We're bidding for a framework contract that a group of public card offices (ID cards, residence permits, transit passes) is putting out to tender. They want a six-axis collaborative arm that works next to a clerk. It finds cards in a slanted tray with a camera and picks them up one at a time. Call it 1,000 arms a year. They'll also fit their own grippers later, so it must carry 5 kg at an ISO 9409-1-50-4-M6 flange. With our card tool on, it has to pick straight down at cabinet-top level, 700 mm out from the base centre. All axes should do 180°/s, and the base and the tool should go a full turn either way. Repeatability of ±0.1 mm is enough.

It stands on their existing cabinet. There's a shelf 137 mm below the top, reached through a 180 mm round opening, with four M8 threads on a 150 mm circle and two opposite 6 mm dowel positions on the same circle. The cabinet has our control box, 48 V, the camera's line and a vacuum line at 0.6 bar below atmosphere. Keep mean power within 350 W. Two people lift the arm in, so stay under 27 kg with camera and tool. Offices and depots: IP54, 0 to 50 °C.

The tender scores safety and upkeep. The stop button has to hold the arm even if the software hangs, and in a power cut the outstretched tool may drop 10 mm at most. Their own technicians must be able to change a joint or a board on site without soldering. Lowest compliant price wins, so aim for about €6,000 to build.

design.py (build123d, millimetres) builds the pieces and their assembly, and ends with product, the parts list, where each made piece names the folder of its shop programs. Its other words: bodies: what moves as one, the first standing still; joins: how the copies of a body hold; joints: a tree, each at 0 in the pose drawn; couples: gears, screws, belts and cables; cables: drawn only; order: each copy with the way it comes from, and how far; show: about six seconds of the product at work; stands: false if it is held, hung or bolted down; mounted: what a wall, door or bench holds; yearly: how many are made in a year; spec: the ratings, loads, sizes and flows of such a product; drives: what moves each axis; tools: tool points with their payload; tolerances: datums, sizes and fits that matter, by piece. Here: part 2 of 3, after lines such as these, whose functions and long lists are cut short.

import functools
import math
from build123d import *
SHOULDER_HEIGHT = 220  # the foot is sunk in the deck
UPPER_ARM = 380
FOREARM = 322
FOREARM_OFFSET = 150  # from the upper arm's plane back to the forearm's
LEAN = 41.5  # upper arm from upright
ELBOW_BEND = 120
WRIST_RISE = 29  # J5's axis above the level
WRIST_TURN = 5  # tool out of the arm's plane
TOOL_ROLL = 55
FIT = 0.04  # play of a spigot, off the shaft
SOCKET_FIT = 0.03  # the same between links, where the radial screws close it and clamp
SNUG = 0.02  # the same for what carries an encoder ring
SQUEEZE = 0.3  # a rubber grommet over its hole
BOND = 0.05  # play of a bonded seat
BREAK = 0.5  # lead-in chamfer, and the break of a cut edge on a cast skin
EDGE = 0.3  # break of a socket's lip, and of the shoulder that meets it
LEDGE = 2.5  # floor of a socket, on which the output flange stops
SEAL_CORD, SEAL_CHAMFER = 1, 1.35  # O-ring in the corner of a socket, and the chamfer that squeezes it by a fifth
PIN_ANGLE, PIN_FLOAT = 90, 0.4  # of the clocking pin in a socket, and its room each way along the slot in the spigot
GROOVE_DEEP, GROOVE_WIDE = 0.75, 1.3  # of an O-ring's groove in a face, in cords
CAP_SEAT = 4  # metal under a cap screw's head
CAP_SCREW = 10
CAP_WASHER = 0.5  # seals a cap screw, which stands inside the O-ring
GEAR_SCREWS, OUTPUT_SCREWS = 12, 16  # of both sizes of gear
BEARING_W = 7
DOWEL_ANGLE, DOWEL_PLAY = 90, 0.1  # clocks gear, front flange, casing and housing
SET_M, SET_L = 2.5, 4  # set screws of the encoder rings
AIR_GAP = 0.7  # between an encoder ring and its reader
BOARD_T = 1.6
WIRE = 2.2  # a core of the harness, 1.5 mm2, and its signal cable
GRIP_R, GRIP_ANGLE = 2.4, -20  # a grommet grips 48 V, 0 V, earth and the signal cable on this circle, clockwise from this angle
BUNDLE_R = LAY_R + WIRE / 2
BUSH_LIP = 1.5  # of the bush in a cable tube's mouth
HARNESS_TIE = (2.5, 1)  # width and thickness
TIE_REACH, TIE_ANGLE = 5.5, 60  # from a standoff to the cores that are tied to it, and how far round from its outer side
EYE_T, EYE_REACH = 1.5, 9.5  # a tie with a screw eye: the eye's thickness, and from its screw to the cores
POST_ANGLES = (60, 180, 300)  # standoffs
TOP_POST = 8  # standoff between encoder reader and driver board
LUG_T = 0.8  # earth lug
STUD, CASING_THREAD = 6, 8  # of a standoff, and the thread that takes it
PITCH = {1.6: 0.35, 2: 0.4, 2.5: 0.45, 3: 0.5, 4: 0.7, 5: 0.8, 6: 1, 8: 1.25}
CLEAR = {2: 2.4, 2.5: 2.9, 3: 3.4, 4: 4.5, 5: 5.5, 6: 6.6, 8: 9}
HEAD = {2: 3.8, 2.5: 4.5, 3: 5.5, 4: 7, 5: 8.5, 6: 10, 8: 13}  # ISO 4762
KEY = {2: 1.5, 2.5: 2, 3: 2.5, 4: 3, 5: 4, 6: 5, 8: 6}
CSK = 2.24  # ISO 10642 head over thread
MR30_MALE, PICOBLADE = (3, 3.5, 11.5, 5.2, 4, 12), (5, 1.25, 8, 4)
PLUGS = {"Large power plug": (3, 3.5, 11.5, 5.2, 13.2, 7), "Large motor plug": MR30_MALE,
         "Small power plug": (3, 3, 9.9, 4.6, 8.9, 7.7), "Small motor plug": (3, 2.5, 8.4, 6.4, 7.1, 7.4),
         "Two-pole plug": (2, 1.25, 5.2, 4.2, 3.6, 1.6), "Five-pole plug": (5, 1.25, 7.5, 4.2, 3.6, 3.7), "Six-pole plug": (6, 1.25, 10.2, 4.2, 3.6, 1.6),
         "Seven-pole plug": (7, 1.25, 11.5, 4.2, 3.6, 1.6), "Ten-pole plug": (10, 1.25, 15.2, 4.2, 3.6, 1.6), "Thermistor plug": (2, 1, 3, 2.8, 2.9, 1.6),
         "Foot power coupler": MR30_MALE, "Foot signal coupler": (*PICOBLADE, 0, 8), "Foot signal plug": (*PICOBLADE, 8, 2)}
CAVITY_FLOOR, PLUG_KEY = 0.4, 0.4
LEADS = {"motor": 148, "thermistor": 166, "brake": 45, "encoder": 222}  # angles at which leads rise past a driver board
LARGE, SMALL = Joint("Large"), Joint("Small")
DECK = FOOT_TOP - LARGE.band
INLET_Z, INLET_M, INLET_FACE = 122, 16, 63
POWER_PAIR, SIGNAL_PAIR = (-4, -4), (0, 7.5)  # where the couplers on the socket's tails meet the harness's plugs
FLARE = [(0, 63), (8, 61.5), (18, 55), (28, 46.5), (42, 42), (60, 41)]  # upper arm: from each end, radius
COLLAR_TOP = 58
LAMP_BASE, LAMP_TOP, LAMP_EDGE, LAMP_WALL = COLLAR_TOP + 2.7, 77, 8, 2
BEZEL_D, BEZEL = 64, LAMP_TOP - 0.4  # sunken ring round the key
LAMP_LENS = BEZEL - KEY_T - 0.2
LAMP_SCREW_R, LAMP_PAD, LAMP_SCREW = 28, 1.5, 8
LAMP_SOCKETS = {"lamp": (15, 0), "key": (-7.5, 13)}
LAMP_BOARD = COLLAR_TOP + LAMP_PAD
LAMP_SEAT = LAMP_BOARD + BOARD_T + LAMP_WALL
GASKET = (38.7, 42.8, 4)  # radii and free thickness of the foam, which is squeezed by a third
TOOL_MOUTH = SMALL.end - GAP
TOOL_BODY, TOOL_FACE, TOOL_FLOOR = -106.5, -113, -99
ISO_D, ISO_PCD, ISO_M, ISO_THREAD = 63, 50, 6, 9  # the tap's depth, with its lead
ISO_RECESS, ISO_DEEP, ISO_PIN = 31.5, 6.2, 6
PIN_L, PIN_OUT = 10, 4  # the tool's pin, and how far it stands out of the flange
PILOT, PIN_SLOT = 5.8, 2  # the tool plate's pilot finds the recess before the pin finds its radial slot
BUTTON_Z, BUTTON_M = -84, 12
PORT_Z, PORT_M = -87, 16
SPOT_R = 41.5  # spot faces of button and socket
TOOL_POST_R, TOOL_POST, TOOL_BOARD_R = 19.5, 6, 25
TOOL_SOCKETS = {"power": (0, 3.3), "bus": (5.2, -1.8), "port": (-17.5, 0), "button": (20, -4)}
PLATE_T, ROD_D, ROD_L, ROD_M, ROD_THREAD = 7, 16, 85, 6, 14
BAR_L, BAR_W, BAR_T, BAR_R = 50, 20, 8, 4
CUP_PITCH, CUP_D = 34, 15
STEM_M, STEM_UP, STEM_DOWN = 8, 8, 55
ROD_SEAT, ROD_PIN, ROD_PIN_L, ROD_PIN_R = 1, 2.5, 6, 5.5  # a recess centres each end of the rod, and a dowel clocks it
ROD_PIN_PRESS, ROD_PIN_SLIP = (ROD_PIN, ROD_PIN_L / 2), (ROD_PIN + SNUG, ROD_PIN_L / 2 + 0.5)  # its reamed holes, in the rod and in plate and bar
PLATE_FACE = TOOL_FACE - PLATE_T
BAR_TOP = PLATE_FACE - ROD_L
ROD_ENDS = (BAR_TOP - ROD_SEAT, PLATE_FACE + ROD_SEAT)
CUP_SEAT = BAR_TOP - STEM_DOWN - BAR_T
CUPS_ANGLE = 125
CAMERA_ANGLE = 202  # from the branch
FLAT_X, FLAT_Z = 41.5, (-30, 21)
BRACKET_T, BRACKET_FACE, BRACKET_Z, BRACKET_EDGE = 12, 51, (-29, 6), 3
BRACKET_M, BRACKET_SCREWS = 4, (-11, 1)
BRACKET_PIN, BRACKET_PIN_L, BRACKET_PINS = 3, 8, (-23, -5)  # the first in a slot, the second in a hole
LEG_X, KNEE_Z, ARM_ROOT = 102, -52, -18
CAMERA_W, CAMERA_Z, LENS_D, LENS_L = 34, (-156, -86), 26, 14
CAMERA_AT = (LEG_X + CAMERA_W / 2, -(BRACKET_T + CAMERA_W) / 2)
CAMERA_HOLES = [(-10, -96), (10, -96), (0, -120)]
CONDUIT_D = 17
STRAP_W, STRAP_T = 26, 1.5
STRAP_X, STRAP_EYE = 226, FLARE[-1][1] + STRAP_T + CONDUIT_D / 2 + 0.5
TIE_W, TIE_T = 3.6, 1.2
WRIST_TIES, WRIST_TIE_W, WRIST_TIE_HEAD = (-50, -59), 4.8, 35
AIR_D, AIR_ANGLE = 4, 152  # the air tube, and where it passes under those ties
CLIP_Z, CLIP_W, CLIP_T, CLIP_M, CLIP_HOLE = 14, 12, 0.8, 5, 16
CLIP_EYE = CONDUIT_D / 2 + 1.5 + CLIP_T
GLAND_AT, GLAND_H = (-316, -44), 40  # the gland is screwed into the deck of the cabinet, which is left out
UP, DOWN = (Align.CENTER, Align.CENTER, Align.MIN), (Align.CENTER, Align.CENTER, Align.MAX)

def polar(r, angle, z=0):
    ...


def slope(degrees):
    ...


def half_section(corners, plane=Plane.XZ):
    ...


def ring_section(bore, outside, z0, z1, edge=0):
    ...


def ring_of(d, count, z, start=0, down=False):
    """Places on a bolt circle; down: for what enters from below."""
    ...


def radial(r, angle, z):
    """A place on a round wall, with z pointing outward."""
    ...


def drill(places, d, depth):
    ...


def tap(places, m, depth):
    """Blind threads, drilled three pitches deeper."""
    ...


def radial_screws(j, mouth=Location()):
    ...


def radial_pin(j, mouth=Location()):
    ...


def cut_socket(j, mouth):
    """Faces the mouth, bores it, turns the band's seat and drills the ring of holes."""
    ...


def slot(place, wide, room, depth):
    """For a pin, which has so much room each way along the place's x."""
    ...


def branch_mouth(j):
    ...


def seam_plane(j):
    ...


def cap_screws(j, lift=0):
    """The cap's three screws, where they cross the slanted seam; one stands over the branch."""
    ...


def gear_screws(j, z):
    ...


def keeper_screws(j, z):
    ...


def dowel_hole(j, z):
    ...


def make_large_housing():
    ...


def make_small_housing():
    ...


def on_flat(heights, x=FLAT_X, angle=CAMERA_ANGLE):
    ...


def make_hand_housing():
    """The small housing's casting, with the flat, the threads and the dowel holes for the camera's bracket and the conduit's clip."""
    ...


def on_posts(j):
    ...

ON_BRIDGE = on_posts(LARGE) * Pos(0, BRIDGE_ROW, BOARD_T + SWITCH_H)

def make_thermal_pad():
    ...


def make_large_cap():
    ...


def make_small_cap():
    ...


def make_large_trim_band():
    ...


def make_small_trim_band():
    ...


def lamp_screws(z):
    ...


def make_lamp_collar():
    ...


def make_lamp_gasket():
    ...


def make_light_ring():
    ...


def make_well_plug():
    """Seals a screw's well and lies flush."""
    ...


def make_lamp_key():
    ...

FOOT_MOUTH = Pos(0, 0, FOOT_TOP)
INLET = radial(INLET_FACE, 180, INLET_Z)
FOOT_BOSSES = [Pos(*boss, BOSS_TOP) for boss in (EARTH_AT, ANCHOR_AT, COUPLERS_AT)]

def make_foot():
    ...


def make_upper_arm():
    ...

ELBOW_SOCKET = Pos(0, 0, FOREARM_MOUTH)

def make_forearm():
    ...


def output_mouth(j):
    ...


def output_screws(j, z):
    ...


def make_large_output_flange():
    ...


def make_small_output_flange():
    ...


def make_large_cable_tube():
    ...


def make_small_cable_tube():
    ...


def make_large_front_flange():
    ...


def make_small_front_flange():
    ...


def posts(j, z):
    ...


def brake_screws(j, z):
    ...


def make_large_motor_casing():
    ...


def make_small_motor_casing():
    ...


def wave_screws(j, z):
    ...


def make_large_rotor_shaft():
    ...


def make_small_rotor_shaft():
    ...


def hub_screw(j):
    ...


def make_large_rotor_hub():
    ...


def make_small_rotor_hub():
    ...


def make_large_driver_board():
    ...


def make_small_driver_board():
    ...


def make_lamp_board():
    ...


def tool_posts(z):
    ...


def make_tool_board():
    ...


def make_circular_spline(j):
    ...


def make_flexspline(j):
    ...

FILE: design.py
def make_wave_generator(j):
    """Cam and flexible ball bearing; the cam is oval and is drawn round"""
    r, bore, recess = j.teeth_d / 2 - 0.7, j.inner_seal[0] / 2, j.front_bearing[0] / 2 + 0.2
    front, back = j.wave
    with BuildPart() as cam:
        revolve(half_section([(bore + 0.2, front), (r - 5, front), (r - 5, front + 1), (r - 1.5, front + 1), (r - 1.5, front), (r, front), (r, back), (r - 1.5, back),
                              (r - 1.5, back - 1), (r - 5, back - 1), (r - 5, back), (recess, back, 0.3), (recess, j.shaft), (bore, j.shaft, 0.3), (bore, j.wave_head),
                              (bore + 0.2, j.wave_head - 0.5)]), Axis.Z)
        drill(wave_screws(j, front), HEAD[j.wave_m] + 0.4, j.wave_head - front)
        drill(wave_screws(j, front), CLEAR[j.wave_m], j.shaft - front)
    return cam.part


def raceway(j):
    r, z, half = j.race_d / 2, j.hat - 2 - 0.72 * j.roller, 0.72 * j.roller
    return half_section([(r - half, z), (r, z - half), (r + half, z), (r, z + half)]), z


def output_thread(j):
    return j.web + j.output_l - j.race + 1.5


def make_roller_inner_ring(j):
    with BuildPart() as ring:
        revolve(ring_section(j.race_bore, j.race_d - 0.8, j.race, j.hat - 0.5, 0.3), Axis.Z)
        revolve(raceway(j)[0], Axis.Z, mode=Mode.SUBTRACT)
        drill(output_screws(j, j.race), j.m, output_thread(j))
    return ring.part


def make_roller_outer_ring(j):
    """With its crossed rollers."""
    groove, z = raceway(j)
    with BuildPart() as ring:
        revolve(ring_section(j.race_d + 0.8, j.gear_d, j.race + 0.5, j.hat, 0.3), Axis.Z)
        revolve(groove, Axis.Z, mode=Mode.SUBTRACT)
        with Locations(*[Rot(0, 0, 10 * k + 5) * Pos(j.race_d / 2 + 0.25, 0, z) * Rot(0, 45 if k % 2 else -45, 0) for k in range(36)]):
            Cylinder(j.roller / 2 + 0.1, j.roller + 0.2)
        drill(gear_screws(j, j.race), CLEAR[j.m], j.hat - j.race)
        drill(keeper_screws(j, j.race), CLEAR[j.keeper_m], j.hat - j.race)
        drill(keeper_screws(j, j.race), HEAD[j.keeper_m] + 0.5, j.keeper_head - j.race)
        drill(dowel_hole(j, j.dowel - 0.5), j.m + DOWEL_PLAY, j.hat - j.dowel + 0.5)
    return ring.part


def make_stator(j):
    """Laminations with 18 slots."""
    with BuildPart() as stack:
        revolve(ring_section(j.gap_d, j.stator_d, j.stack, j.stack + j.stack_l), Axis.Z)
        with Locations((0, 0, j.stack)), PolarLocations(j.gap_d / 2, 18):
            Box(2.4, 1.2, j.stack_l, align=UP, mode=Mode.SUBTRACT)
    return stack.part


def make_windings(j):
    inner, outer = j.gap_d + 2.6, j.stator_d - 2 * j.stator_rim
    with BuildPart() as coils:
        for z, tip in ((j.stack - j.coil, j.stack - j.coil), (j.stack + j.stack_l, j.stack + j.stack_l + j.coil)):
            revolve(ring_section(inner, outer, z, z + j.coil, 1), Axis.Z)
            with Locations((0, 0, tip)), PolarLocations((inner + outer) / 4, 18):
                Box(outer - inner, 1, 1.5 * j.coil, mode=Mode.SUBTRACT)
    return coils.part


def make_rotor(j):
    """Steel ring with 20 magnets."""
    r = j.gap_d / 2 - 0.6
    with BuildPart() as rotor:
        revolve(ring_section(j.rotor_bore, 2 * r, j.stack - 2, j.stack + j.stack_l + 2), Axis.Z)
        with Locations((0, 0, j.stack - 2)), PolarLocations(r, 20):
            Box(5, 0.5, j.stack_l + 4, align=UP, mode=Mode.SUBTRACT)
    return rotor.part


def make_ring(bore, outside, z0, z1, edge=0.3):
    with BuildPart() as ring:
        revolve(ring_section(bore, outside, z0, z1, edge), Axis.Z)
    return ring.part


def ring_wall(size):
    return 0.32 * (size[1] - size[0]) / 2


def ball(size):
    return 0.58 * (size[1] - size[0]) / 2


def make_inner_ring(size):
    bore, outside, wide = size
    with BuildPart() as ring:
        revolve(ring_section(bore, bore + 2 * ring_wall(size), 0, wide, wide / 24), Axis.Z)
        with Locations((0, 0, wide / 2)):
            Torus((bore + outside) / 4, ball(size) / 2 + 0.03, mode=Mode.SUBTRACT)
    return ring.part


def make_outer_ring(size):
    """With its seals and its row of balls."""
    bore, outside, wide = size
    lip, land, r, edge = bore / 2 + ring_wall(size) + 0.05, outside / 2 - ring_wall(size), outside / 2, wide / 24
    with BuildPart() as ring:
        revolve(half_section([(lip, 0.4), (land, 0.4), (land, 0), (r, 0, edge), (r, wide, edge), (land, wide), (land, wide - 0.4), (lip, wide - 0.4)]), Axis.Z)
        with Locations((0, 0, wide / 2)):
            Torus((bore + outside) / 4, ball(size) / 2)
    return ring.part


def make_wave_washer(j):
    bore, outside, sheet, high = j.washer
    wave = (high - sheet) / 2
    rims = [Edge.make_spline([polar(d / 2, a, wave + wave * math.cos(math.radians(3 * a))) for a in range(0, 360, 10)], periodic=True) for d in (bore, outside)]
    with BuildPart() as washer:
        extrude(Face.make_surface_from_curves(*rims), amount=sheet, dir=(0, 0, 1))
    return washer.part


def make_lip_seal(shaft, outside, wide):
    lip, r = shaft / 2, outside / 2
    with BuildPart() as seal:
        revolve(half_section([(r, 0), (r, wide, 0.3), (lip + 0.8, wide), (lip, 1.6), (lip, 1.1), (lip + 0.7, 1.1), (lip + 1.4, wide - 1), (r - 1, wide - 1), (r - 1, 0)]), Axis.Z)
    return seal.part


def make_o_ring(r, cord):
    with BuildPart() as ring:
        Torus(r, cord / 2)
    return ring.part


def make_brake_body(j):
    """Friction flange, armature, springs and coil."""
    bore, r, disc = j.rear_bearing[0] / 2 + 4, j.brake_d / 2, j.brake_pcd / 2 - 2.5
    with BuildPart() as body:
        revolve(half_section([(bore, 0), (r, 0, 0.3), (r, 7), (r - 1, 7), (r - 1, 7.4), (r, 7.4), (r, j.brake_t, BREAK), (bore, j.brake_t), (bore, 5), (disc, 5), (disc, 2), (bore, 2)]), Axis.Z)
        drill(brake_screws(j, j.brake_t), CLEAR[3], j.brake_t)
        drill(brake_screws(j, j.brake_t), HEAD[3] + 0.5, j.brake_t - j.brake_head)
    return body.part


def make_brake_disc(j):
    bore, disc = j.rear_bearing[0] / 2, j.brake_pcd / 2 - 3
    with BuildPart() as rotor:
        revolve(half_section([(0, 1), (bore + 3, 1), (bore + 3, 2.1), (disc, 2.1), (disc, 4.9), (bore + 3, 4.9), (bore + 3, 10), (0, 10)]), Axis.Z)
        with BuildSketch():
            Circle(bore)
            with Locations((j.flat, 0)):
                Rectangle(5, 30, align=(Align.MIN, Align.CENTER), mode=Mode.SUBTRACT)
        extrude(amount=11, mode=Mode.SUBTRACT)
    return rotor.part


def ring_screw(j):
    return radial(j.tube_seat / 2 + SET_L, 0, j.output_ring + 4)


def make_output_ring(j):
    """Magnetic ring with a hub for its set screw, and a sleeve that stands on the tube bearing and so sets the air gap."""
    bore, r, foot = j.tube_bearing[0] / 2, j.ring_d / 2, j.steady + j.tube_bearing[2]
    sleeve, hub, disc = bore + ring_wall(j.tube_bearing), j.tube_seat / 2 + SET_L, j.output_ring + 2.2
    with BuildPart() as ring:
        revolve(half_section([(bore, foot, 0.2), (sleeve, foot), (sleeve, j.output_ring), (r, j.output_ring, 0.3), (r, disc, 0.3), (hub, disc), (hub, j.tube_end),
                              (bore, j.tube_end)]), Axis.Z)
        drill([ring_screw(j)], SET_M, SET_L + 0.5)
    return ring.part


def make_cable_bush(j):
    """Lines the mouth of a cable tube. The cores run loose through it, and bend over its round lip."""
    bore, r, lip = j.tube_bore / 2, (j.bush_d + BOND) / 2, j.tube_bore / 2 + 2 * BUSH_LIP
    with BuildPart() as bush:
        revolve(half_section([(bore, -BUSH_LIP), (lip, -BUSH_LIP, BREAK), (lip, 0), (r, 0), (r, j.bush_l, 0.3), (bore, j.bush_l)]), Axis.Z)
        fillet(bush.edges().filter_by(GeomType.CIRCLE).group_by(Axis.Z)[0].sort_by(SortBy.RADIUS)[0], 2)
    return bush.part


def gripped(core, z):
    return polar(GRIP_R, GRIP_ANGLE - 90 * core, z)


def make_board_grommet(j):
    """Split rubber with a bore for each core. The board squeezes it onto them, so that twist and pull stay off the plugs."""
    r = (j.board_hole + SQUEEZE) / 2
    with BuildPart() as grip:
        revolve(half_section([(0, -1), (r + 1.3, -1, BREAK), (r + 1.3, 0), (r, 0), (r, BOARD_T), (r + 1.3, BOARD_T), (r + 1.3, BOARD_T + 3, BREAK), (0, BOARD_T + 3)]), Axis.Z)
        drill([Pos(gripped(core, BOARD_T + 3)) for core in range(4)], WIRE, BOARD_T + 4)
    return grip.part


def make_plug(name):
    """As much of it as stands out of its socket, with its wire cavities and its key; contacts and latch are left out"""
    poles, pitch, long, wide, socket, high = PLUGS[name]
    with BuildPart() as plug:
        with BuildSketch(Plane.XY.offset(BOARD_T + socket)):
            Rectangle(long, wide - 2 * PLUG_KEY)
            Rectangle(long / 3, wide / 2, align=(Align.CENTER, Align.MIN))
        extrude(amount=high)
        with Locations((0, 0, BOARD_T + socket + high)), GridLocations(pitch, 0, poles, 1):
            Box(*[min(0.75 * pitch, WIRE + 0.1)] * 2, high - CAVITY_FLOOR, align=DOWN, mode=Mode.SUBTRACT)
    return plug.part


def make_encoder_reader(j):
    """Reads the rotor's ring below it and the output's above it."""
    with BuildPart() as reader:
        with BuildSketch():
            Circle(j.ring_d / 2 + 2)
            for angle in POST_ANGLES:
                with Locations(Rot(0, 0, angle) * Pos(j.post_r / 2, 0)):
                    SlotCenterToCenter(j.post_r, 7)
            with Locations(Rot(0, 0, LEADS["encoder"]) * Pos(j.ring_d / 2 + 2, 0)):
                Rectangle(12, 12)
            Circle(j.tube_d / 2 + 1.5, mode=Mode.SUBTRACT)
        extrude(amount=BOARD_T)
        with Locations(Rot(0, 0, LEADS["encoder"]) * Pos(j.ring_d / 2 + 5, 0, BOARD_T)):
            Box(5, 10, 3.5, align=UP)
        drill(posts(j, BOARD_T), 3.2, BOARD_T)
    return reader.part


# ================================================================ tool flange and tool
TOOL_SOCKET = Pos(0, 0, TOOL_MOUTH)
PLATE_PIN = Pos(ISO_PCD / 2, 0, TOOL_FACE)
BUTTON, PORT = radial(SPOT_R, 0, BUTTON_Z), radial(SPOT_R, 180, PORT_Z)


def iso_screws(z):
    return ring_of(ISO_PCD, 4, z, 45, down=True)


def iso_pin(z):
    return Pos(ISO_PCD / 2, 0, z) * Rot(180, 0, 0)


def tool_flange_section():
    j, floor = SMALL, TOOL_MOUTH - SMALL.band
    room, spigot = j.spigot / 2 - LEDGE, (ISO_D - 0.02) / 2
    return [(0, TOOL_FACE + ISO_DEEP), (ISO_RECESS / 2, TOOL_FACE + ISO_DEEP), (ISO_RECESS / 2, TOOL_FACE, 1), (spigot, TOOL_FACE, 1), (spigot, TOOL_BODY),
            (j.r, TOOL_BODY, 3), (j.r, TOOL_MOUTH, EDGE), (j.spigot / 2, TOOL_MOUTH, BREAK), (j.spigot / 2, floor),
            (room, floor), (room, TOOL_FLOOR), (0, TOOL_FLOOR)]


def make_tool_flange():
    with BuildPart() as flange:
        revolve(half_section(tool_flange_section()), Axis.Z)
        cut_socket(SMALL, TOOL_SOCKET)
        tap(iso_screws(TOOL_FACE), ISO_M, ISO_THREAD)
        drill([iso_pin(TOOL_FACE)], ISO_PIN, ISO_DEEP)
        drill([iso_pin(TOOL_FACE)], ISO_PIN - 0.2, ISO_DEEP + 1)
        tap(tool_posts(TOOL_FLOOR), 3, 7)
        for place, m in ((BUTTON, BUTTON_M), (PORT, PORT_M)):
            drill([place * Pos(0, 0, 3)], m + 4, 3)
            drill([place], m, 9)
    return flange.part


def tool_plate_section():
    pilot, r, top = (ISO_RECESS - FIT) / 2, ISO_D / 2, TOOL_FACE + PILOT
    return [(CLEAR[ROD_M] / 2, ROD_ENDS[1]), (ROD_D / 2 + FIT, ROD_ENDS[1]), (ROD_D / 2 + FIT, PLATE_FACE, 0.3), (r, PLATE_FACE, BREAK), (r, TOOL_FACE, BREAK),
            (pilot, TOOL_FACE), (pilot, top, BREAK), (5.5, top), (5.5, TOOL_FACE), (CLEAR[ROD_M] / 2, TOOL_FACE)]


def rod_pin(z, turn=CUPS_ANGLE, down=False):
    """The dowel at an end of the rod; it stands across the cup bar."""
    return ring_of(2 * ROD_PIN_R, 1, z, turn + 90, down)


def ream(places, d, depth, point=None):
    """point: the drill's angle, where its cone is drawn."""
    drilled, deeper = round(d - 0.2, 1), depth + 0.4
    drill(places, d, depth)
    drill(places, drilled, deeper)
    if point:
        with Locations(*[place * Pos(0, 0, -deeper) for place in places]):
            Cone(0, drilled / 2, drilled / 2 / slope(point / 2), align=DOWN, mode=Mode.SUBTRACT)


def make_tool_plate():
    with BuildPart() as plate:
        revolve(half_section(tool_plate_section()), Axis.Z)
        drill(iso_screws(PLATE_FACE), CLEAR[ISO_M], PLATE_T)
        with BuildSketch(PLATE_PIN):
            SlotCenterToCenter(PIN_SLOT, ISO_PIN + FIT)
        extrude(amount=-PIN_OUT - 0.5, mode=Mode.SUBTRACT)
        chamfer(plate.edges(Select.LAST).group_by(Axis.Z)[-1], BREAK)
        ream(rod_pin(ROD_ENDS[1], down=True), *ROD_PIN_SLIP)
    return plate.part


def make_tool_rod():
    with BuildPart() as rod:
        revolve(half_section([(0, ROD_ENDS[0]), (ROD_D / 2, ROD_ENDS[0], BREAK), (ROD_D / 2, ROD_ENDS[1], BREAK), (0, ROD_ENDS[1])]), Axis.Z)
        tap([Pos(0, 0, ROD_ENDS[1]), Pos(0, 0, ROD_ENDS[0]) * Rot(180, 0, 0)], ROD_M, ROD_THREAD)
        ream(rod_pin(ROD_ENDS[1]) + rod_pin(ROD_ENDS[0], down=True), *ROD_PIN_PRESS)
    return rod.part


def stems(z):
    return [Pos(side * CUP_PITCH / 2, 0, z) for side in (-1, 1)]


def make_cup_bar():
    with BuildPart() as bar:
        with BuildSketch():
            RectangleRounded(BAR_L, BAR_W, BAR_R)
        extrude(amount=-BAR_T)
        drill([Location()], ROD_D + 2 * FIT, ROD_SEAT)
        drill([Location()], CLEAR[ROD_M], BAR_T)
        ream(rod_pin(-ROD_SEAT, 0), *ROD_PIN_SLIP)
        drill(stems(0), STEM_M, BAR_T)
    return bar.part


def camera_screws(y=BRACKET_T / 2):
    return [Pos(CAMERA_AT[0] + x, y, z) * Rot(-90, 0, 0) for x, z in CAMERA_HOLES]


def bracket_outline(stock=0):
    """Foot, arm and leg, as (x, z); stock: on both faces of the foot."""
    (low, high), sole, face = BRACKET_Z, FLAT_X - stock, BRACKET_FACE + stock
    far, end = LEG_X + CAMERA_W, CAMERA_HOLES[-1][1] - 6
    with BuildSketch() as outline:
        Polygon((sole, high), (sole, low), (BRACKET_FACE, low), (LEG_X, KNEE_Z), (LEG_X, end), (far, end), (far, CAMERA_Z[1]), (LEG_X + 12, KNEE_Z + 12),
                (BRACKET_FACE + 10, ARM_ROOT), (face, ARM_ROOT), (face, high), align=None)
        fillet(outline.vertices().filter_by(lambda corner: corner.X > FLAT_X and corner.Y < high), BRACKET_EDGE)
    return outline.sketch


def bracket_pins():
    return [place * Rot(180, 0, 0) for place in on_flat(BRACKET_PINS, angle=0)]


def make_camera_bracket():
    outline, (in_slot, in_hole), deep = Plane.XZ * bracket_outline(), bracket_pins(), BRACKET_PIN_L / 2 + 0.5
    with BuildPart() as bracket:
        extrude(outline, amount=BRACKET_T / 2, both=True)
        drill(on_flat(BRACKET_SCREWS, BRACKET_FACE, 0), CLEAR[BRACKET_M], BRACKET_FACE - FLAT_X)
        drill(camera_screws(), CLEAR[3], BRACKET_T)
        ream([in_hole], BRACKET_PIN + SNUG, deep)
        slot(in_slot, BRACKET_PIN, PIN_FLOAT, deep)
    return bracket.part


def make_camera():
    with BuildPart() as camera:
        with BuildSketch(Plane.XY.offset(CAMERA_Z[0])):
            with Locations(CAMERA_AT):
                RectangleRounded(CAMERA_W, CAMERA_W, 4)
        extrude(amount=CAMERA_Z[1] - CAMERA_Z[0])
        chamfer(camera.faces().filter_by(Axis.Z).edges(), 1.5)
        drill(camera_screws(-BRACKET_T / 2), 3, 6)
    return camera.part


def make_camera_lens():
    with BuildPart() as lens:
        with Locations((*CAMERA_AT, CAMERA_Z[0])):
            Cylinder(LENS_D / 2, LENS_L, align=DOWN)
        drill([Pos(*CAMERA_AT, CAMERA_Z[0] - LENS_L) * Rot(180, 0, 0)], LENS_D - 5, 3)
    return lens.part


def make_cup_stem():
    """Level compensator, screwed up into the bar, M5 ports at both ends; its sprung plunger is drawn fast"""
    top = BAR_T + STEM_UP
    with BuildPart() as stem:
        with BuildSketch():
            RegularPolygon(5.5, 6, major_radius=False)
        extrude(amount=-4)
        Cylinder(STEM_M / 2, top, align=UP)
        Cylinder(4, STEM_DOWN - 22, align=DOWN)
        Cylinder(2.5, STEM_DOWN, align=DOWN)
        with BuildSketch(Plane.XY.offset(-STEM_DOWN)):
            RegularPolygon(4, 6, major_radius=False)
        extrude(amount=8)
        drill([Pos(0, 0, top), Pos(0, 0, -STEM_DOWN) * Rot(180, 0, 0)], 5, 5.5)
        drill([Pos(0, 0, top)], 2.5, top + STEM_DOWN)
    return stem.part


def make_cup_fitting():
    with BuildPart() as fitting:
        with BuildSketch():
            RegularPolygon(4, 6, major_radius=False)
        extrude(amount=-3)
        Cylinder(2.5, 4.5, align=UP)
        Cylinder(2.25, 7, align=DOWN)
        drill([Pos(0, 0, 5)], 2.2, 13)
    return fitting.part


def make_suction_cup():
    r = CUP_D / 2
    with BuildPart() as cup:
        revolve(half_section([(2.25, -3), (4.25, -3), (4.25, -6.5), (r - 1.5, -8.5), (r, -10.5), (r, -11), (r - 2.5, -9.2), (2.25, -9.2)]), Axis.Z)
    return cup.part


def make_push_in_fitting():
    with BuildPart() as fitting:
        with BuildSketch():
            RegularPolygon(5, 6, major_radius=False)
        extrude(amount=4)
        Cylinder(4.9, 14.5, align=UP)
        Cylinder(4, 16.7, align=UP)
        Cylinder(2.5, 4, align=DOWN)
        drill([Pos(0, 0, 16.7)], 4.2, 15)
        drill([Pos(0, 0, 16.7)], 2.5, 21)
    return fitting.part


def make_y_fitting():
    with BuildPart() as fitting:
        Cylinder(5.5, 20, align=UP)
        with Locations((-5, 0), (5, 0)):
            Cylinder(5.5, 20, align=DOWN)
        drill([Pos(0, 0, 20), *[Pos(x, 0, -20) * Rot(180, 0, 0) for x in (-5, 5)]], 4.2, 14)
    return fitting.part


def make_panel_part(m, head, high, deep, well):
    """A round socket or button that screws into a wall: head above z = 0, thread below."""
    with BuildPart() as part:
        Cylinder(head / 2, high, align=UP)
        chamfer(part.edges().sort_by(Axis.Z)[-1], 0.8)
        Cylinder(m / 2, deep, align=DOWN)
        Cylinder(m / 2 - 2, deep + 3, align=DOWN)
        revolve(ring_section(well - 2, well, 0.6, high + 1), Axis.Z, mode=Mode.SUBTRACT)
    return part.part


# ================================================================ conduit and fasteners
def make_conduit_holder():
    """Slit collar round the upper arm, about z, with the conduit's eye. Two ties draw it shut."""
    r, wide = FLARE[-1][1], STRAP_W - 2 * TIE_W - 3
    with BuildPart() as holder:
        revolve(Rot(0, 0, -178) * ring_section(2 * r, 2 * (r + STRAP_T), -STRAP_W / 2, STRAP_W / 2, 0.4), Axis.Z, 356)
        revolve(Rot(0, 0, -36) * ring_section(2 * r + STRAP_T, 2 * (r + 2 * STRAP_T), -wide / 2, wide / 2), Axis.Z, 72)  # feet of the eye
        with Locations((STRAP_EYE, 0, 0)):
            Cylinder(CONDUIT_D / 2 + STRAP_T, wide)
            Cylinder(CONDUIT_D / 2 + 0.2, STRAP_W, mode=Mode.SUBTRACT)
    return holder.part


def make_conduit_clip():
    """Steel P-clip, drawn closed and as one with its rubber liner"""
    with BuildPart() as clip:
        with BuildSketch(Plane.XZ):
            Rectangle(CLIP_HOLE + 6, 2 * CLIP_T, align=(Align.MIN, Align.MIN))
            with Locations((0, CLIP_EYE)):
                Circle(CLIP_EYE)
                Circle(CONDUIT_D / 2, mode=Mode.SUBTRACT)
        extrude(amount=CLIP_W / 2, both=True)
        drill([Pos(CLIP_HOLE, 0, 2 * CLIP_T)], CLIP_M + 0.3, 2 * CLIP_T)
    return clip.part


def make_tie_round(post, held, apart, wide, thick, head):
    """A tie round a post and what it holds beside it, so far along x; both by their radius. head: the angle at which it is closed."""
    touch = math.degrees(math.acos((post - held) / apart))
    with BuildPart() as tie:
        with BuildSketch():
            for grow, mode in ((thick, Mode.ADD), (0, Mode.SUBTRACT)):
                near = [polar(post + grow, angle) for angle in (touch, 180, -touch)]
                far = [Vector(polar(held + grow, angle)) + (apart, 0) for angle in (-touch, 0, touch)]
                with BuildLine():
                    ThreePointArc(*near)
                    Line(near[-1], far[0])
                    ThreePointArc(*far)
                    Line(far[-1], near[0])
                make_face(mode=mode)
        extrude(amount=wide / 2, both=True)
        with Locations(radial(post + thick / 4, head, 0)):
            Box(wide + 1.4, 1.8 * wide, 3.3 * thick, align=UP)
    return tie.part


def make_wrist_tie():
    return make_tie_round(SMALL.r, AIR_D / 2, SMALL.r + AIR_D / 2, WRIST_TIE_W, TIE_T, WRIST_TIE_HEAD - AIR_ANGLE)


def make_harness_tie():
    return make_tie_round(3.15, BUNDLE_R, TIE_REACH, *HARNESS_TIE, 180)


IN_EYE_TIE = Pos(EYE_REACH, 0, BUNDLE_R + HARNESS_TIE[1])


def round_couplers():
    """The corners that a tie touches on the two couplers and their keys, from the power coupler's side."""
    (long, wide), (small, thin) = MR30_MALE[2:4], PICOBLADE[2:]
    far = (long + small) / 2 + SIGNAL_PAIR[1] - POWER_PAIR[1]
    return [(0, PLUG_KEY - wide / 2), (long, PLUG_KEY - wide / 2), (far, PLUG_KEY - thin / 2), (far, thin / 2 - PLUG_KEY),
            (far - small / 3, thin / 2), (2 * long / 3, wide / 2), (long / 3, wide / 2), (0, wide / 2 - PLUG_KEY)]


def make_eye_tie(couplers=False):
    """Round the cores, or round the foot's two couplers side by side. Its eye lies on z = 0, and what it holds runs along y."""
    wide, thick = HARNESS_TIE
    with BuildPart() as tie:
        with BuildSketch(Plane.XZ) as band:
            with Locations((EYE_REACH - BUNDLE_R, IN_EYE_TIE.position.Z)):
                Polygon(*round_couplers(), align=None) if couplers else Circle(BUNDLE_R, align=(Align.MIN, Align.CENTER))
            held = band.sketch_local
            offset(amount=thick)
            add(held, mode=Mode.SUBTRACT)
        extrude(amount=wide / 2, both=True)
        with Locations((3, 0, 0)):
            Box(EYE_REACH - BUNDLE_R - 3, 1.8 * wide, 4.5, align=(Align.MIN, Align.CENTER, Align.MIN))
        Cylinder(3.5, EYE_T, align=UP)
        drill([Pos(0, 0, EYE_T)], CLEAR[3], EYE_T)
    return tie.part


def make_cable_tie(r):
    with BuildPart() as tie:
        revolve(ring_section(2 * r, 2 * (r + TIE_T), -TIE_W / 2, TIE_W / 2), Axis.Z)
        with Locations((r + 0.3, 0, 0)):
            Box(4.3, 6.4, 5, align=(Align.MIN, Align.CENTER, Align.CENTER))
    return tie.part


def make_conduit_gland():
    with BuildPart() as gland:
        with BuildSketch():
            RegularPolygon(14, 6, major_radius=False)
        extrude(amount=6)
        revolve(half_section([(0, 0), (12, 0), (12, 17), (16, 17, 2), (16, 31), (12.5, GLAND_H, 1), (0, GLAND_H)]), Axis.Z)
        with Locations((0, 0, 17)), PolarLocations(17, 8):
            Cylinder(2.5, GLAND_H, align=UP, mode=Mode.SUBTRACT)
        drill([Pos(0, 0, GLAND_H)], CONDUIT_D + 0.4, GLAND_H)
    return gland.part


@functools.cache
def make_screw(m, length):
    """ISO 4762."""
    with BuildPart() as screw:
        revolve(half_section([(0, -length), (m / 2, -length, 0.12 * m), (m / 2, 0), (HEAD[m] / 2, 0), (HEAD[m] / 2, m, 0.1 * m), (0, m)]), Axis.Z)
        with BuildSketch(Plane.XY.offset(m)):
            RegularPolygon(KEY[m] / 2, 6, major_radius=False)
        extrude(amount=-0.55 * m, mode=Mode.SUBTRACT)
    return screw.part


def make_countersunk_screw(m, length):
    """ISO 10642."""
    head = CSK * m / 2
    with BuildPart() as screw:
        revolve(half_section([(0, -length), (m / 2, -length, 0.1 * m), (m / 2, m / 2 - head), (head, 0), (0, 0)]), Axis.Z)
        with BuildSketch():
            RegularPolygon((m + 1) / 4, 6, major_radius=False)
        extrude(amount=-0.44 * m, mode=Mode.SUBTRACT)
    return screw.part


def make_set_screw():
    """ISO 4026."""
    with BuildPart() as screw:
        Cylinder(SET_M / 2, SET_L, align=DOWN)
        chamfer(screw.edges().sort_by(Axis.Z)[0], 0.2 * SET_M)
        with BuildSketch():
            RegularPolygon(0.65, 6, major_radius=False)
        extrude(amount=-2, mode=Mode.SUBTRACT)
    return screw.part


def make_pin(d, length, puller=0):
    """ISO 2338; one that lies sunk has a thread for the puller."""
    with BuildPart() as pin:
        Cylinder(d / 2, length, align=UP)
        chamfer(pin.edges().filter_by(GeomType.CIRCLE), 0.1 * d)
        if puller:
            drill([Pos(0, 0, length)], puller, length / 2)
    return pin.part


def make_standoff(length):
    with BuildPart() as post:
        with BuildSketch():
            RegularPolygon(2.75, 6, major_radius=False, rotation=30)
        extrude(amount=length)
        Cylinder(1.5, STUD, align=DOWN)
        drill([Pos(0, 0, length)], 3, min(6, length - 0.3))
    return post.part


def make_earth_lug():
    with BuildPart() as lug:
        Cylinder(2.9, LUG_T, align=UP)
        with Locations((0, 2, 0)):
            Box(3, 3, LUG_T, align=(Align.CENTER, Align.MIN, Align.MIN))
        with Locations((0, 5.2, 0)):
            Cylinder(2, 6, align=UP)
        drill([Pos(0, 0, LUG_T)], 3.2, LUG_T)
    return lug.part


# ================================================================ where things stand
J1 = Pos(0, 0, SHOULDER_HEIGHT)
J2 = J1 * Pos(LARGE.span, 0, 0) * Rot(0, 90, 0) * Rot(0, 0, 180 - LEAN)
J3 = J2 * Pos(UPPER_ARM, 0, 0) * Rot(0, 0, 180)
FORE = J3 * Pos(0, 0, -FOREARM_OFFSET) * Rot(0, 0, 180 - ELBOW_BEND)
J4 = FORE * Pos(FOREARM, 0, 0) * Rot(0, 180, 0)
J5 = J4 * Pos(0, 0, -SMALL.span) * Rot(0, 0, 270 - LEAN - ELBOW_BEND - WRIST_RISE) * Rot(0, -90, 0)
J6 = J5 * Pos(0, 0, -SMALL.span) * Rot(0, 0, 90 + WRIST_TURN) * Rot(0, -90, 0)
ARM = J2 * branch_mouth(LARGE)
TOOL = J6 * Rot(0, 0, TOOL_ROLL)
CAMERA, CUPS = J6 * Rot(0, 0, CAMERA_ANGLE), TOOL * Rot(0, 0, CUPS_ANGLE)
Y_FITTING = J6 * Pos(-20, 58, -172) * Rot(-56, 0, 0) * Rot(0, 0, 90)
HOLDER = J2 * Pos(STRAP_X, 0, 0) * Rot(0, 90, 0) * Rot(0, 0, 90)
HOLDER_TIES = [Rot(0, 0, turn) * Pos(0, 0, side * (STRAP_W - TIE_W - 1) / 2) for side, turn in ((-1, -28), (1, 118))]
BAR = CUPS * Pos(0, 0, BAR_TOP)
TOOL_BOARD = TOOL_FLOOR + TOOL_POST
CLIP_SCREW = J6 * on_flat([CLIP_Z])[0] * Rot(0, 0, 90)

CLIP = CLIP_SCREW * Pos(-CLIP_HOLE, 0, 0)
EARTH_LUGS = [FOOT_BOSSES[0] * Pos(0, 0, k * LUG_T) * Rot(0, 0, 90 + 90 * k) for k in range(2)]
# The two ends of the harness are tied down: on a boss of the foot, and on a standoff over the tool board
TOOL_POSTS = tool_posts(TOOL_BOARD + BOARD_T)
FOOT_ANCHOR, TOOL_ANCHOR = FOOT_BOSSES[1] * Rot(0, 0, 90), TOOL_POSTS[0] * Pos(0, 0, TOOL_POST)
ANCHORS = [FOOT_ANCHOR, TOOL * TOOL_ANCHOR, FOOT_BOSSES[2] * Rot(0, 0, 90)]

HOUSINGS = {LARGE: [J1, J2, J3], SMALL: [J4, J5, J6]}
# The socket that each joint's output lies in, and then those of the two arms
MOUTHS = {LARGE: [FOOT_MOUTH, J1 * branch_mouth(LARGE), FORE * ELBOW_SOCKET, J2 * branch_mouth(LARGE), J3 * branch_mouth(LARGE)],
          SMALL: [J5 * branch_mouth(SMALL), J6 * branch_mouth(SMALL), TOOL * TOOL_SOCKET, J4 * branch_mouth(SMALL)]}
OUTPUTS = {j: [mouth * output_mouth(j).inverse() for mouth in MOUTHS[j][:3]] for j in (LARGE, SMALL)}


def placed(frames, piece, places=(Location(),)):
    return [piece.moved(frame * place) for frame in frames for place in places]


def inside(j, piece, places=(Location(),)):
    """Copies in each housing of that size."""
    return placed(HOUSINGS[j], piece, places)


def on_output(j, piece, places=(Location(),)):
    return placed(OUTPUTS[j], piece, places)


def at(z):
    return [Pos(0, 0, z)]


def socket_rings(j):
    return placed(MOUTHS[j], make_o_ring((j.spigot - SEAL_CORD) / 2, SEAL_CORD), at(0.42 * SEAL_CORD - j.band))


def cap_seals(j):
    return inside(j, make_ring(j.cap_m + 0.1, HEAD[j.cap_m], 0, CAP_WASHER, 0), cap_screws(j, CAP_SEAT))


def gear_rings(j, r, face, side):
    return inside(j, make_o_ring(r, j.cord), at(face + side * GROOVE_DEEP * j.cord / 2))


def tie_place(j):
    """On the last standoff, with x toward the cores."""
    return posts(j, j.tie)[-1] * Rot(0, 0, TIE_ANGLE)


def lying(name):
    """Lays a plug on its board, with its wires toward +y and its key up."""
    return Pos(0, 0, BOARD_T + PLUGS[name][3] / 2) * Rot(0, 0, 180) * Rot(90, 0, 0) * Pos(0, 0, -BOARD_T)


def plug_for(j, name):
    """The power comes to a wrist through its branch, with the large plug, and goes on through its tube with the small one.
    The encoder's plug, for 3.3 V, is too wide to enter the service socket, which gives 12 V."""
    kinds = {"power": f"{j.name} power", "motor": f"{j.name} motor", "bus": "Five-pole", "brake": "Two-pole", "thermistor": "Thermistor",
             "service": "Six-pole", "encoder": "Seven-pole"}
    return "Large power plug" if name == "branch power" else f"{kinds[name.split()[-1]]} plug"


def sockets(j, *names):
    """Places of a driver board's plugs."""
    places = [on_posts(j) * Pos(x, y) * Rot(0, 0, turn) for x, y, turn in map(j.sockets.get, names)]
    return [place * lying(plug_for(j, name)) if "power" in name else place for name, place in zip(names, places)]


def coupled(name, pair, side):
    """One half of a pair in the foot, with its wires toward that side along x."""
    return Pos(*pair, (FOOT_ANCHOR * IN_EYE_TIE).position.Z) * Rot(0, 0, 90 * side) * Rot(90, 0, 0) * Pos(0, 0, -BOARD_T - PLUGS[name][4])


def plugged(j, *names):
    return [frame * place for frame in HOUSINGS[j] for place in sockets(j, *names)]


ON_TOOL_BOARD, ON_LAMP_BOARD = TOOL * Pos(0, 0, TOOL_BOARD), J6 * Pos(0, 0, LAMP_BOARD)
# The two sockets of the tool board that lie on their sides, with their mouths outward
PORT_PLUG, BUTTON_PLUG = (Pos(*TOOL_SOCKETS[name], TOOL_BOARD) * radial(2.5, angle, BOARD_T + 2.3) * Rot(0, 0, 90) * Pos(0, 0, -BOARD_T - PLUGS["Ten-pole plug"][4])
                          for name, angle in (("port", 180), ("button", 0)))
PLUGGED = {
    "Ten-pole plug": [TOOL * PORT_PLUG],
    "Large power plug": [*plugged(LARGE, "tube power"), *plugged(LARGE, "branch power"), *plugged(SMALL, "branch power"), coupled("Large power plug", POWER_PAIR, 1)],
    "Foot power coupler": [coupled("Foot power coupler", POWER_PAIR, -1)],
    "Foot signal plug": [coupled("Foot signal plug", SIGNAL_PAIR, 1)],
    "Foot signal coupler": [coupled("Foot signal coupler", SIGNAL_PAIR, -1)],
    "Large motor plug": plugged(LARGE, "motor"),
    "Small power plug": [*plugged(SMALL, "tube power"), ON_TOOL_BOARD * Pos(TOOL_SOCKETS["power"]) * lying("Small power plug")],
    "Small motor plug": plugged(SMALL, "motor"),
    "Two-pole plug": [*plugged(LARGE, "brake"), *plugged(SMALL, "brake"), ON_LAMP_BOARD * Pos(LAMP_SOCKETS["key"]), TOOL * BUTTON_PLUG],
    "Five-pole plug": [*plugged(LARGE, "tube bus", "branch bus"), *plugged(SMALL, "tube bus", "branch bus"), ON_TOOL_BOARD * Pos(TOOL_SOCKETS["bus"])],
    "Thermistor plug": [*plugged(LARGE, "thermistor"), *plugged(SMALL, "thermistor")],
    "Seven-pole plug": [*plugged(LARGE, "encoder"), *plugged(SMALL, "encoder")],
    "Six-pole plug": [J6 * sockets(SMALL, "service")[0], ON_LAMP_BOARD * Pos(LAMP_SOCKETS["lamp"]) * Rot(0, 0, 90)]}


def plugs(name):
    return placed(PLUGGED[name], make_plug(name))


def o_ring(j):
    return Location(seam_plane(j)) * Pos(0, 0, -GROOVE_DEEP * j.cord / 2)


if __name__ == "__main__":
    assembly = Compound(children=[
        make_foot(),  # Foot-1
        INLET * make_panel_part(INLET_M, 20, 14, 9, 14),  # Arm cable socket-1
        *placed(EARTH_LUGS, make_earth_lug()),  # Foot earth lug
        EARTH_LUGS[-1] * Pos(0, 0, LUG_T) * make_screw(3, 8),  # Foot earth screw-1
        ARM * make_upper_arm(),  # Upper arm-1
        FORE * make_forearm(),  # Forearm-1
        *inside(LARGE, make_large_housing()),  # Large housing
        *inside(LARGE, make_large_cap()),  # Large cap
        *inside(LARGE, make_thermal_pad(), [ON_BRIDGE]),  # Thermal pad
        *inside(LARGE, make_screw(LARGE.cap_m, CAP_SCREW), cap_screws(LARGE, CAP_SEAT + CAP_WASHER)),  # Large cap screw
        *cap_seals(LARGE),  # Large cap screw seal
        *inside(LARGE, make_o_ring(LARGE.o_ring_r, LARGE.cord), [o_ring(LARGE)]),  # Large cap O-ring
        *inside(LARGE, make_lip_seal(LARGE.spigot - SOCKET_FIT, LARGE.seal_d, LARGE.seal_w), at(LARGE.end)),  # Large output seal
        *on_output(LARGE, make_large_output_flange()),  # Large output flange
        *on_output(LARGE, make_large_cable_tube()),  # Large cable tube
        *on_output(LARGE, make_lip_seal(LARGE.nose_d, *LARGE.inner_seal[1:]), [Pos(0, 0, LARGE.gear) * Rot(180, 0, 0)]),  # Large inner seal
        *on_output(LARGE, make_cable_bush(LARGE), at(LARGE.nose)),  # Large cable bush
        *gear_rings(LARGE, LARGE.spline_ring_r, LARGE.gear, -1),  # Large spline O-ring
        *gear_rings(LARGE, LARGE.hat_ring_r, LARGE.front, 1),  # Large flexspline O-ring
        *on_output(LARGE, make_screw(LARGE.m, LARGE.output_l), output_screws(LARGE, LARGE.web)),  # Large output screw
        *on_output(LARGE, make_circular_spline(LARGE)),  # Large circular spline
        *on_output(LARGE, make_roller_inner_ring(LARGE)),  # Large crossed roller bearing inner ring
        *inside(LARGE, make_roller_outer_ring(LARGE)),  # Large crossed roller bearing outer ring
        *inside(LARGE, make_flexspline(LARGE)),  # Large flexspline
        *inside(LARGE, make_wave_generator(LARGE)),  # Large wave generator
        *inside(LARGE, make_screw(LARGE.wave_m, LARGE.wave_l), wave_screws(LARGE, LARGE.wave_head)),  # Large wave generator screw
        *inside(LARGE, make_screw(LARGE.m, LARGE.gear_l), gear_screws(LARGE, LARGE.race + 0.5)),  # Large gear screw
        *inside(LARGE, make_screw(LARGE.keeper_m, LARGE.keeper_l), keeper_screws(LARGE, LARGE.keeper_head)),  # Large keeper screw
        *inside(LARGE, make_pin(LARGE.m, LARGE.dowel_l), dowel_hole(LARGE, LARGE.dowel + LARGE.dowel_l)),  # Large drive dowel
        *inside(LARGE, make_large_front_flange()),  # Large front flange
        *inside(LARGE, make_lip_seal(LARGE.land, LARGE.shaft_seal_d, 4), at(LARGE.hub)),  # Large shaft seal
        *inside(LARGE, make_inner_ring(LARGE.front_bearing), at(LARGE.journal - BEARING_W)),  # Large front bearing inner ring
        *inside(LARGE, make_outer_ring(LARGE.front_bearing), at(LARGE.journal - BEARING_W)),  # Large front bearing outer ring
        *inside(LARGE, make_large_rotor_shaft()),  # Large rotor shaft
        *inside(LARGE, make_rotor(LARGE)),  # Large rotor
        *inside(LARGE, make_stator(LARGE)),  # Large stator
        *inside(LARGE, make_windings(LARGE)),  # Large stator windings
        *inside(LARGE, make_large_motor_casing()),  # Large motor casing
        *inside(LARGE, make_inner_ring(LARGE.rear_bearing), at(LARGE.bulkhead)),  # Large rear bearing inner ring
        *inside(LARGE, make_outer_ring(LARGE.rear_bearing), at(LARGE.bulkhead)),  # Large rear bearing outer ring
        *inside(LARGE, make_wave_washer(LARGE), at(LARGE.bulkhead + BEARING_W)),  # Large wave washer
        *inside(LARGE, make_brake_body(LARGE), at(LARGE.back)),  # Large brake
        *inside(LARGE, make_brake_disc(LARGE), at(LARGE.back)),  # Large brake disc
        *inside(LARGE, make_screw(3, LARGE.brake_l), brake_screws(LARGE, LARGE.back + LARGE.brake_head)),  # Large brake screw
        *inside(LARGE, make_large_rotor_hub()),  # Large rotor hub
        *inside(LARGE, make_set_screw(), [hub_screw(LARGE)]),  # Large hub screw
        *inside(LARGE, make_inner_ring(LARGE.tube_bearing), at(LARGE.steady)),  # Large tube bearing inner ring
        *inside(LARGE, make_outer_ring(LARGE.tube_bearing), at(LARGE.steady)),  # Large tube bearing outer ring
        *inside(LARGE, make_ring(LARGE.ring_bore, LARGE.ring_d, LARGE.motor_ring, LARGE.reader - AIR_GAP)),  # Large motor encoder ring
        *inside(LARGE, make_output_ring(LARGE)),  # Large output encoder ring
        *inside(LARGE, make_set_screw(), [ring_screw(LARGE)]),  # Large ring screw
        *inside(LARGE, make_encoder_reader(LARGE), at(LARGE.reader)),  # Large encoder reader
        *inside(LARGE, make_standoff(LARGE.post_l), posts(LARGE, LARGE.back)),  # Large standoff
        *inside(LARGE, make_standoff(TOP_POST), posts(LARGE, LARGE.reader + BOARD_T)),  # Large board standoff
        *inside(LARGE, make_large_driver_board(), [on_posts(LARGE)]),  # Large driver board
        *inside(LARGE, make_board_grommet(LARGE), [on_posts(LARGE)]),  # Large board grommet
        *inside(LARGE, make_harness_tie(), [tie_place(LARGE)]),  # Large harness tie
        *inside(LARGE, make_screw(3, 6), posts(LARGE, LARGE.board + BOARD_T)),  # Large board screw
        *placed(MOUTHS[LARGE], make_countersunk_screw(LARGE.m, LARGE.radial_l), radial_screws(LARGE)),  # Large radial screw
        *placed(MOUTHS[LARGE], make_pin(LARGE.m, LARGE.pin_l, LARGE.pin_thread), [radial_pin(LARGE) * Pos(0, 0, -LARGE.pin_l)]),  # Large clocking pin
        *placed(MOUTHS[LARGE], make_large_trim_band()),  # Large trim band
        *socket_rings(LARGE),  # Large socket O-ring
        *placed([J4, J5], make_small_housing()),  # Small housing
        J6 * make_hand_housing(),  # Hand housing-1
        *placed([J4, J5], make_small_cap()),  # Small cap
        *inside(SMALL, make_screw(SMALL.cap_m, CAP_SCREW), cap_screws(SMALL, CAP_SEAT + CAP_WASHER)),  # Small cap screw
        *cap_seals(SMALL),  # Small cap screw seal
        *inside(SMALL, make_o_ring(SMALL.o_ring_r, SMALL.cord), [o_ring(SMALL)]),  # Small cap O-ring
        *inside(SMALL, make_lip_seal(SMALL.spigot - SOCKET_FIT, SMALL.seal_d, SMALL.seal_w), at(SMALL.end)),  # Small output seal
        *on_output(SMALL, make_small_output_flange()),  # Small output flange
        *on_output(SMALL, make_small_cable_tube()),  # Small cable tube
        *on_output(SMALL, make_lip_seal(SMALL.nose_d, *SMALL.inner_seal[1:]), [Pos(0, 0, SMALL.gear) * Rot(180, 0, 0)]),  # Small inner seal
        *on_output(SMALL, make_cable_bush(SMALL), at(SMALL.nose)),  # Small cable bush
        *gear_rings(SMALL, SMALL.spline_ring_r, SMALL.gear, -1),  # Small spline O-ring
        *gear_rings(SMALL, SMALL.hat_ring_r, SMALL.front, 1),  # Small flexspline O-ring
        *on_output(SMALL, make_screw(SMALL.m, SMALL.output_l), output_screws(SMALL, SMALL.web)),  # Small output screw
        *on_output(SMALL, make_circular_spline(SMALL)),  # Small circular spline
        *on_output(SMALL, make_roller_inner_ring(SMALL)),  # Small crossed roller bearing inner ring
        *inside(SMALL, make_roller_outer_ring(SMALL)),  # Small crossed roller bearing outer ring
        *inside(SMALL, make_flexspline(SMALL)),  # Small flexspline
        *inside(SMALL, make_wave_generator(SMALL)),  # Small wave generator
        *inside(SMALL, make_screw(SMALL.wave_m, SMALL.wave_l), wave_screws(SMALL, SMALL.wave_head)),  # Small wave generator screw
        *inside(SMALL, make_screw(SMALL.m, SMALL.gear_l), gear_screws(SMALL, SMALL.race + 0.5)),  # Small gear screw
        *inside(SMALL, make_screw(SMALL.keeper_m, SMALL.keeper_l), keeper_screws(SMALL, SMALL.keeper_head)),  # Small keeper screw
        *inside(SMALL, make_pin(SMALL.m, SMALL.dowel_l), dowel_hole(SMALL, SMALL.dowel + SMALL.dowel_l)),  # Small drive dowel
        *inside(SMALL, make_small_front_flange()),  # Small front flange
        *inside(SMALL, make_lip_seal(SMALL.land, SMALL.shaft_seal_d, 4), at(SMALL.hub)),  # Small shaft seal
        *inside(SMALL, make_inner_ring(SMALL.front_bearing), at(SMALL.journal - BEARING_W)),  # Small front bearing inner ring
        *inside(SMALL, make_outer_ring(SMALL.front_bearing), at(SMALL.journal - BEARING_W)),  # Small front bearing outer ring
        *inside(SMALL, make_small_rotor_shaft()),  # Small rotor shaft
        *inside(SMALL, make_rotor(SMALL)),  # Small rotor
        *inside(SMALL, make_stator(SMALL)),  # Small stator
        *inside(SMALL, make_windings(SMALL)),  # Small stator windings
        *inside(SMALL, make_small_motor_casing()),  # Small motor casing
        *inside(SMALL, make_inner_ring(SMALL.rear_bearing), at(SMALL.bulkhead)),  # Small rear bearing inner ring
        *inside(SMALL, make_outer_ring(SMALL.rear_bearing), at(SMALL.bulkhead)),  # Small rear bearing outer ring
        *inside(SMALL, make_wave_washer(SMALL), at(SMALL.bulkhead + BEARING_W)),  # Small wave washer
        *inside(SMALL, make_brake_body(SMALL), at(SMALL.back)),  # Small brake
        *inside(SMALL, make_brake_disc(SMALL), at(SMALL.back)),  # Small brake disc
        *inside(SMALL, make_screw(3, SMALL.brake_l), brake_screws(SMALL, SMALL.back + SMALL.brake_head)),  # Small brake screw
        *inside(SMALL, make_small_rotor_hub()),  # Small rotor hub
        *inside(SMALL, make_set_screw(), [hub_screw(SMALL)]),  # Small hub screw
        *inside(SMALL, make_inner_ring(SMALL.tube_bearing), at(SMALL.steady)),  # Small tube bearing inner ring
        *inside(SMALL, make_outer_ring(SMALL.tube_bearing), at(SMALL.steady)),  # Small tube bearing outer ring
        *inside(SMALL, make_ring(SMALL.ring_bore, SMALL.ring_d, SMALL.motor_ring, SMALL.reader - AIR_GAP)),  # Small motor encoder ring
        *inside(SMALL, make_output_ring(SMALL)),  # Small output encoder ring
        *inside(SMALL, make_set_screw(), [ring_screw(SMALL)]),  # Small ring screw
        *inside(SMALL, make_encoder_reader(SMALL), at(SMALL.reader)),  # Small encoder reader
        *inside(SMALL, make_standoff(SMALL.post_l), posts(SMALL, SMALL.back)),  # Small standoff
        *inside(SMALL, make_standoff(TOP_POST), posts(SMALL, SMALL.reader + BOARD_T)),  # Small board standoff
        *inside(SMALL, make_small_driver_board(), [on_posts(SMALL)]),  # Small driver board
        *inside(SMALL, make_board_grommet(SMALL), [on_posts(SMALL)]),  # Small board grommet
        *inside(SMALL, make_harness_tie(), [tie_place(SMALL)]),  # Small harness tie
        *inside(SMALL, make_screw(3, 6), posts(SMALL, SMALL.board + BOARD_T)),  # Small board screw
        *placed(MOUTHS[SMALL], make_countersunk_screw(SMALL.m, SMALL.radial_l), radial_screws(SMALL)),  # Small radial screw
        *placed(MOUTHS[SMALL], make_pin(SMALL.m, SMALL.pin_l, SMALL.pin_thread), [radial_pin(SMALL) * Pos(0, 0, -SMALL.pin_l)]),  # Small clocking pin
        *placed(MOUTHS[SMALL], make_small_trim_band()),  # Small trim band
        *socket_rings(SMALL),  # Small socket O-ring
        J6 * make_lamp_collar(),  # Lamp collar-1
        ON_LAMP_BOARD * make_lamp_board(),  # Lamp board-1
        J6 * Pos(0, 0, (COLLAR_TOP + LAMP_BASE - GASKET[2]) / 2) * make_lamp_gasket(),  # Lamp gasket-1
        J6 * make_light_ring(),  # Light ring-1
        *placed([J6], make_screw(2.5, LAMP_SCREW), lamp_screws(LAMP_SEAT)),  # Lamp screw
        *placed([J6], make_well_plug(), lamp_screws(BEZEL)),  # Well plug
        J6 * Pos(0, 0, LAMP_LENS) * make_lamp_key(),  # Membrane key-1
        TOOL * make_tool_flange(),  # Tool flange-1
        *placed([TOOL], make_standoff(TOOL_POST), [*tool_posts(TOOL_FLOOR), TOOL_POSTS[0]]),  # Tool standoff
        ON_TOOL_BOARD * make_tool_board(),  # Tool board-1
        *placed([TOOL], make_screw(3, 6), TOOL_POSTS[1:]),  # Tool board screw
        *placed(ANCHORS[:2], make_eye_tie()),  # Eye tie
        ANCHORS[2] * make_eye_tie(couplers=True),  # Coupler tie-1
        *placed(ANCHORS, make_screw(3, 6), at(EYE_T)),  # Eye tie screw
        *plugs("Foot power coupler"),  # Foot power coupler
        *plugs("Foot signal coupler"),  # Foot signal coupler
        *plugs("Foot signal plug"),  # Foot signal plug
        *plugs("Large power plug"),  # Large power plug
        *plugs("Large motor plug"),  # Large motor plug
        *plugs("Small power plug"),  # Small power plug
        *plugs("Small motor plug"),  # Small motor plug
        *plugs("Two-pole plug"),  # Two-pole plug
        *plugs("Five-pole plug"),  # Five-pole plug
        *plugs("Thermistor plug"),  # Thermistor plug
        *plugs("Six-pole plug"),  # Six-pole plug
        *plugs("Seven-pole plug"),  # Seven-pole plug
        *plugs("Ten-pole plug"),  # Ten-pole plug
        TOOL * BUTTON * make_panel_part(BUTTON_M, 14, 2, 8, 10),  # Teach button-1
        TOOL * PORT * make_panel_part(PORT_M, 18, 5, 8, 12),  # Tool socket-1
        TOOL * PLATE_PIN * Pos(0, 0, -PIN_OUT) * make_pin(ISO_PIN, PIN_L),  # Tool pin-1
        TOOL * make_tool_plate(),  # Tool plate-1
        TOOL * make_tool_rod(),  # Tool rod-1
        *placed([TOOL], make_screw(ROD_M, 16), [Pos(0, 0, TOOL_FACE), Pos(0, 0, BAR_TOP - BAR_T) * Rot(180, 0, 0)]),  # Rod screw
        *placed([TOOL], make_pin(ROD_PIN, ROD_PIN_L), [rod_pin(z - ROD_PIN_L / 2)[0] for z in ROD_ENDS[::-1]]),  # Rod dowel
        *placed([TOOL], make_screw(ISO_M, 14), iso_screws(PLATE_FACE)),  # Tool screw
        CAMERA * make_camera_bracket(),  # Camera bracket-1
        CAMERA * make_camera(),  # Camera-1
        CAMERA * make_camera_lens(),  # Camera lens-1
        *placed([CAMERA], make_screw(3, 16), camera_screws()),  # Camera screw
        *placed([J6], make_screw(BRACKET_M, 16), on_flat(BRACKET_SCREWS, BRACKET_FACE)),  # Bracket screw
        *placed([J6], make_pin(BRACKET_PIN, BRACKET_PIN_L), on_flat(BRACKET_PINS, FLAT_X - BRACKET_PIN_L / 2)),  # Bracket dowel
        BAR * make_cup_bar(),  # Cup bar-1
        *placed([BAR], make_cup_stem(), stems(-BAR_T)),  # Cup stem
        *placed([BAR], make_push_in_fitting(), stems(STEM_UP)),  # Push-in fitting
        *placed([CUPS], make_cup_fitting(), stems(CUP_SEAT)),  # Cup fitting
        *placed([CUPS], make_suction_cup(), stems(CUP_SEAT)),  # Suction cup
        Y_FITTING * make_y_fitting(),  # Y fitting-1
        HOLDER * make_conduit_holder(),  # Conduit holder-1
        *placed([HOLDER], make_cable_tie(FLARE[-1][1] + STRAP_T), HOLDER_TIES),  # Holder tie
        *placed([J6], make_wrist_tie(), [Pos(0, 0, z) * Rot(0, 0, AIR_ANGLE) for z in WRIST_TIES]),  # Cable tie
        CLIP * make_conduit_clip(),  # Conduit clip-1
        CLIP_SCREW * Pos(0, 0, 2 * CLIP_T) * make_screw(CLIP_M, 10),  # Clip screw-1
        Pos(*GLAND_AT, DECK) * make_conduit_gland(),  # Conduit gland-1
    ])

# ================================================================ the product
# Each axis: name, size, which of that size, the body of its housing, the body of its output
AXES = [("base", LARGE, 0, "shoulder link", "foot"), ("shoulder", LARGE, 1, "upper arm", "shoulder link"), ("elbow", LARGE, 2, "upper arm", "forearm"),
        ("wrist 1", SMALL, 0, "forearm", "wrist link"), ("wrist 2", SMALL, 1, "wrist link", "hand link"), ("wrist 3", SMALL, 2, "hand link", "tool")]
# Ranges are the controller's. The conduit lies outside the arm: it has the length for a turn of the base, and the air tube for one of wrist 3, but each
# cell sets limits that keep them from snagging, and the controller keeps the wrist off the base, which it meets before the elbow's limit
RANGES = {"shoulder": [LEAN - 175, LEAN + 175], "elbow": [ELBOW_BEND - 175, ELBOW_BEND + 175]}
SOCKET_BODIES = {LARGE: ["foot", "shoulder link", "forearm", "upper arm", "upper arm"], SMALL: ["wrist link", "hand link", "tool", "forearm"]}
SOCKET_PIECES = {LARGE: ["Foot-1", "Large housing-1", "Forearm-1", "Large housing-2", "Large housing-3"],
                 SMALL: ["Small housing-2", "Hand housing-1", "Tool flange-1", "Small housing-1"]}
WITH_HOUSING = ["housing", "cap screw", "cap screw seal", "cap O-ring", "output seal", "crossed roller bearing outer ring", "flexspline", "gear screw", "keeper screw",
                "drive dowel", "front flange", "shaft seal", "front bearing outer ring", "stator", "stator windings", "motor casing", "rear bearing outer ring", "wave washer",
                "brake", "brake screw", "encoder reader", "standoff", "board standoff", "driver board", "board grommet", "board screw", "flexspline O-ring", "harness tie"]
WITH_ROTOR = ["rotor shaft", "rotor", "wave generator", "wave generator screw", "front bearing inner ring", "rear bearing inner ring", "brake disc", "rotor hub", "hub screw",
              "tube bearing outer ring", "motor encoder ring"]
WITH_OUTPUT = ["output flange", "inner seal", "cable tube", "output screw", "circular spline", "crossed roller bearing inner ring", "tube bearing inner ring",
               "output encoder ring", "ring screw", "cable bush", "spline O-ring"]


def copies(j, k, *pieces):
    """Names of those pieces' copies in the k-th joint or socket of a size."""
    counts = {"output screw": OUTPUT_SCREWS, "gear screw": GEAR_SCREWS, "radial screw": j.n, "wave generator screw": 4, "keeper screw": 2,
              **dict.fromkeys(["cap screw", "cap screw seal", "brake screw", "standoff", "board standoff", "board screw"], 3)}
    names = [f"{j.name} {piece}-{k * counts.get(piece, 1) + n + 1}" for piece in pieces for n in range(counts.get(piece, 1))]
    return ["Hand housing-1" if name == "Small housing-3" else name for name in names]


def drive_plugs(j, k):
    """The plugs on the k-th driver board of a size."""
    axis = k + j.pick(0, 3)
    return [*copies(j, k, "power plug", "motor plug"), f"Large power plug-{axis + 4}", *[f"Five-pole plug-{2 * axis + n}" for n in (1, 2)],
            *[f"{kind} plug-{axis + 1}" for kind in ("Two-pole", "Seven-pole", "Thermistor")]]


def several(piece, count):
    return [f"{piece}-{n + 1}" for n in range(count)]


def spot(frame, *point):
    return [round(v, 2) for v in (frame * Pos(*point)).position]


def way(frame, *direction):
    return [round(v, 5) for v in (frame * Pos(*direction)).position - frame.position]


def thread(male, d, place, deep, pitch=None):
    """From a place down along its z."""
    return {"male": male, "d": d, "pitch": pitch or PITCH[d], "from": spot(place, 0, 0, 0), "to": spot(place, 0, 0, -deep)}
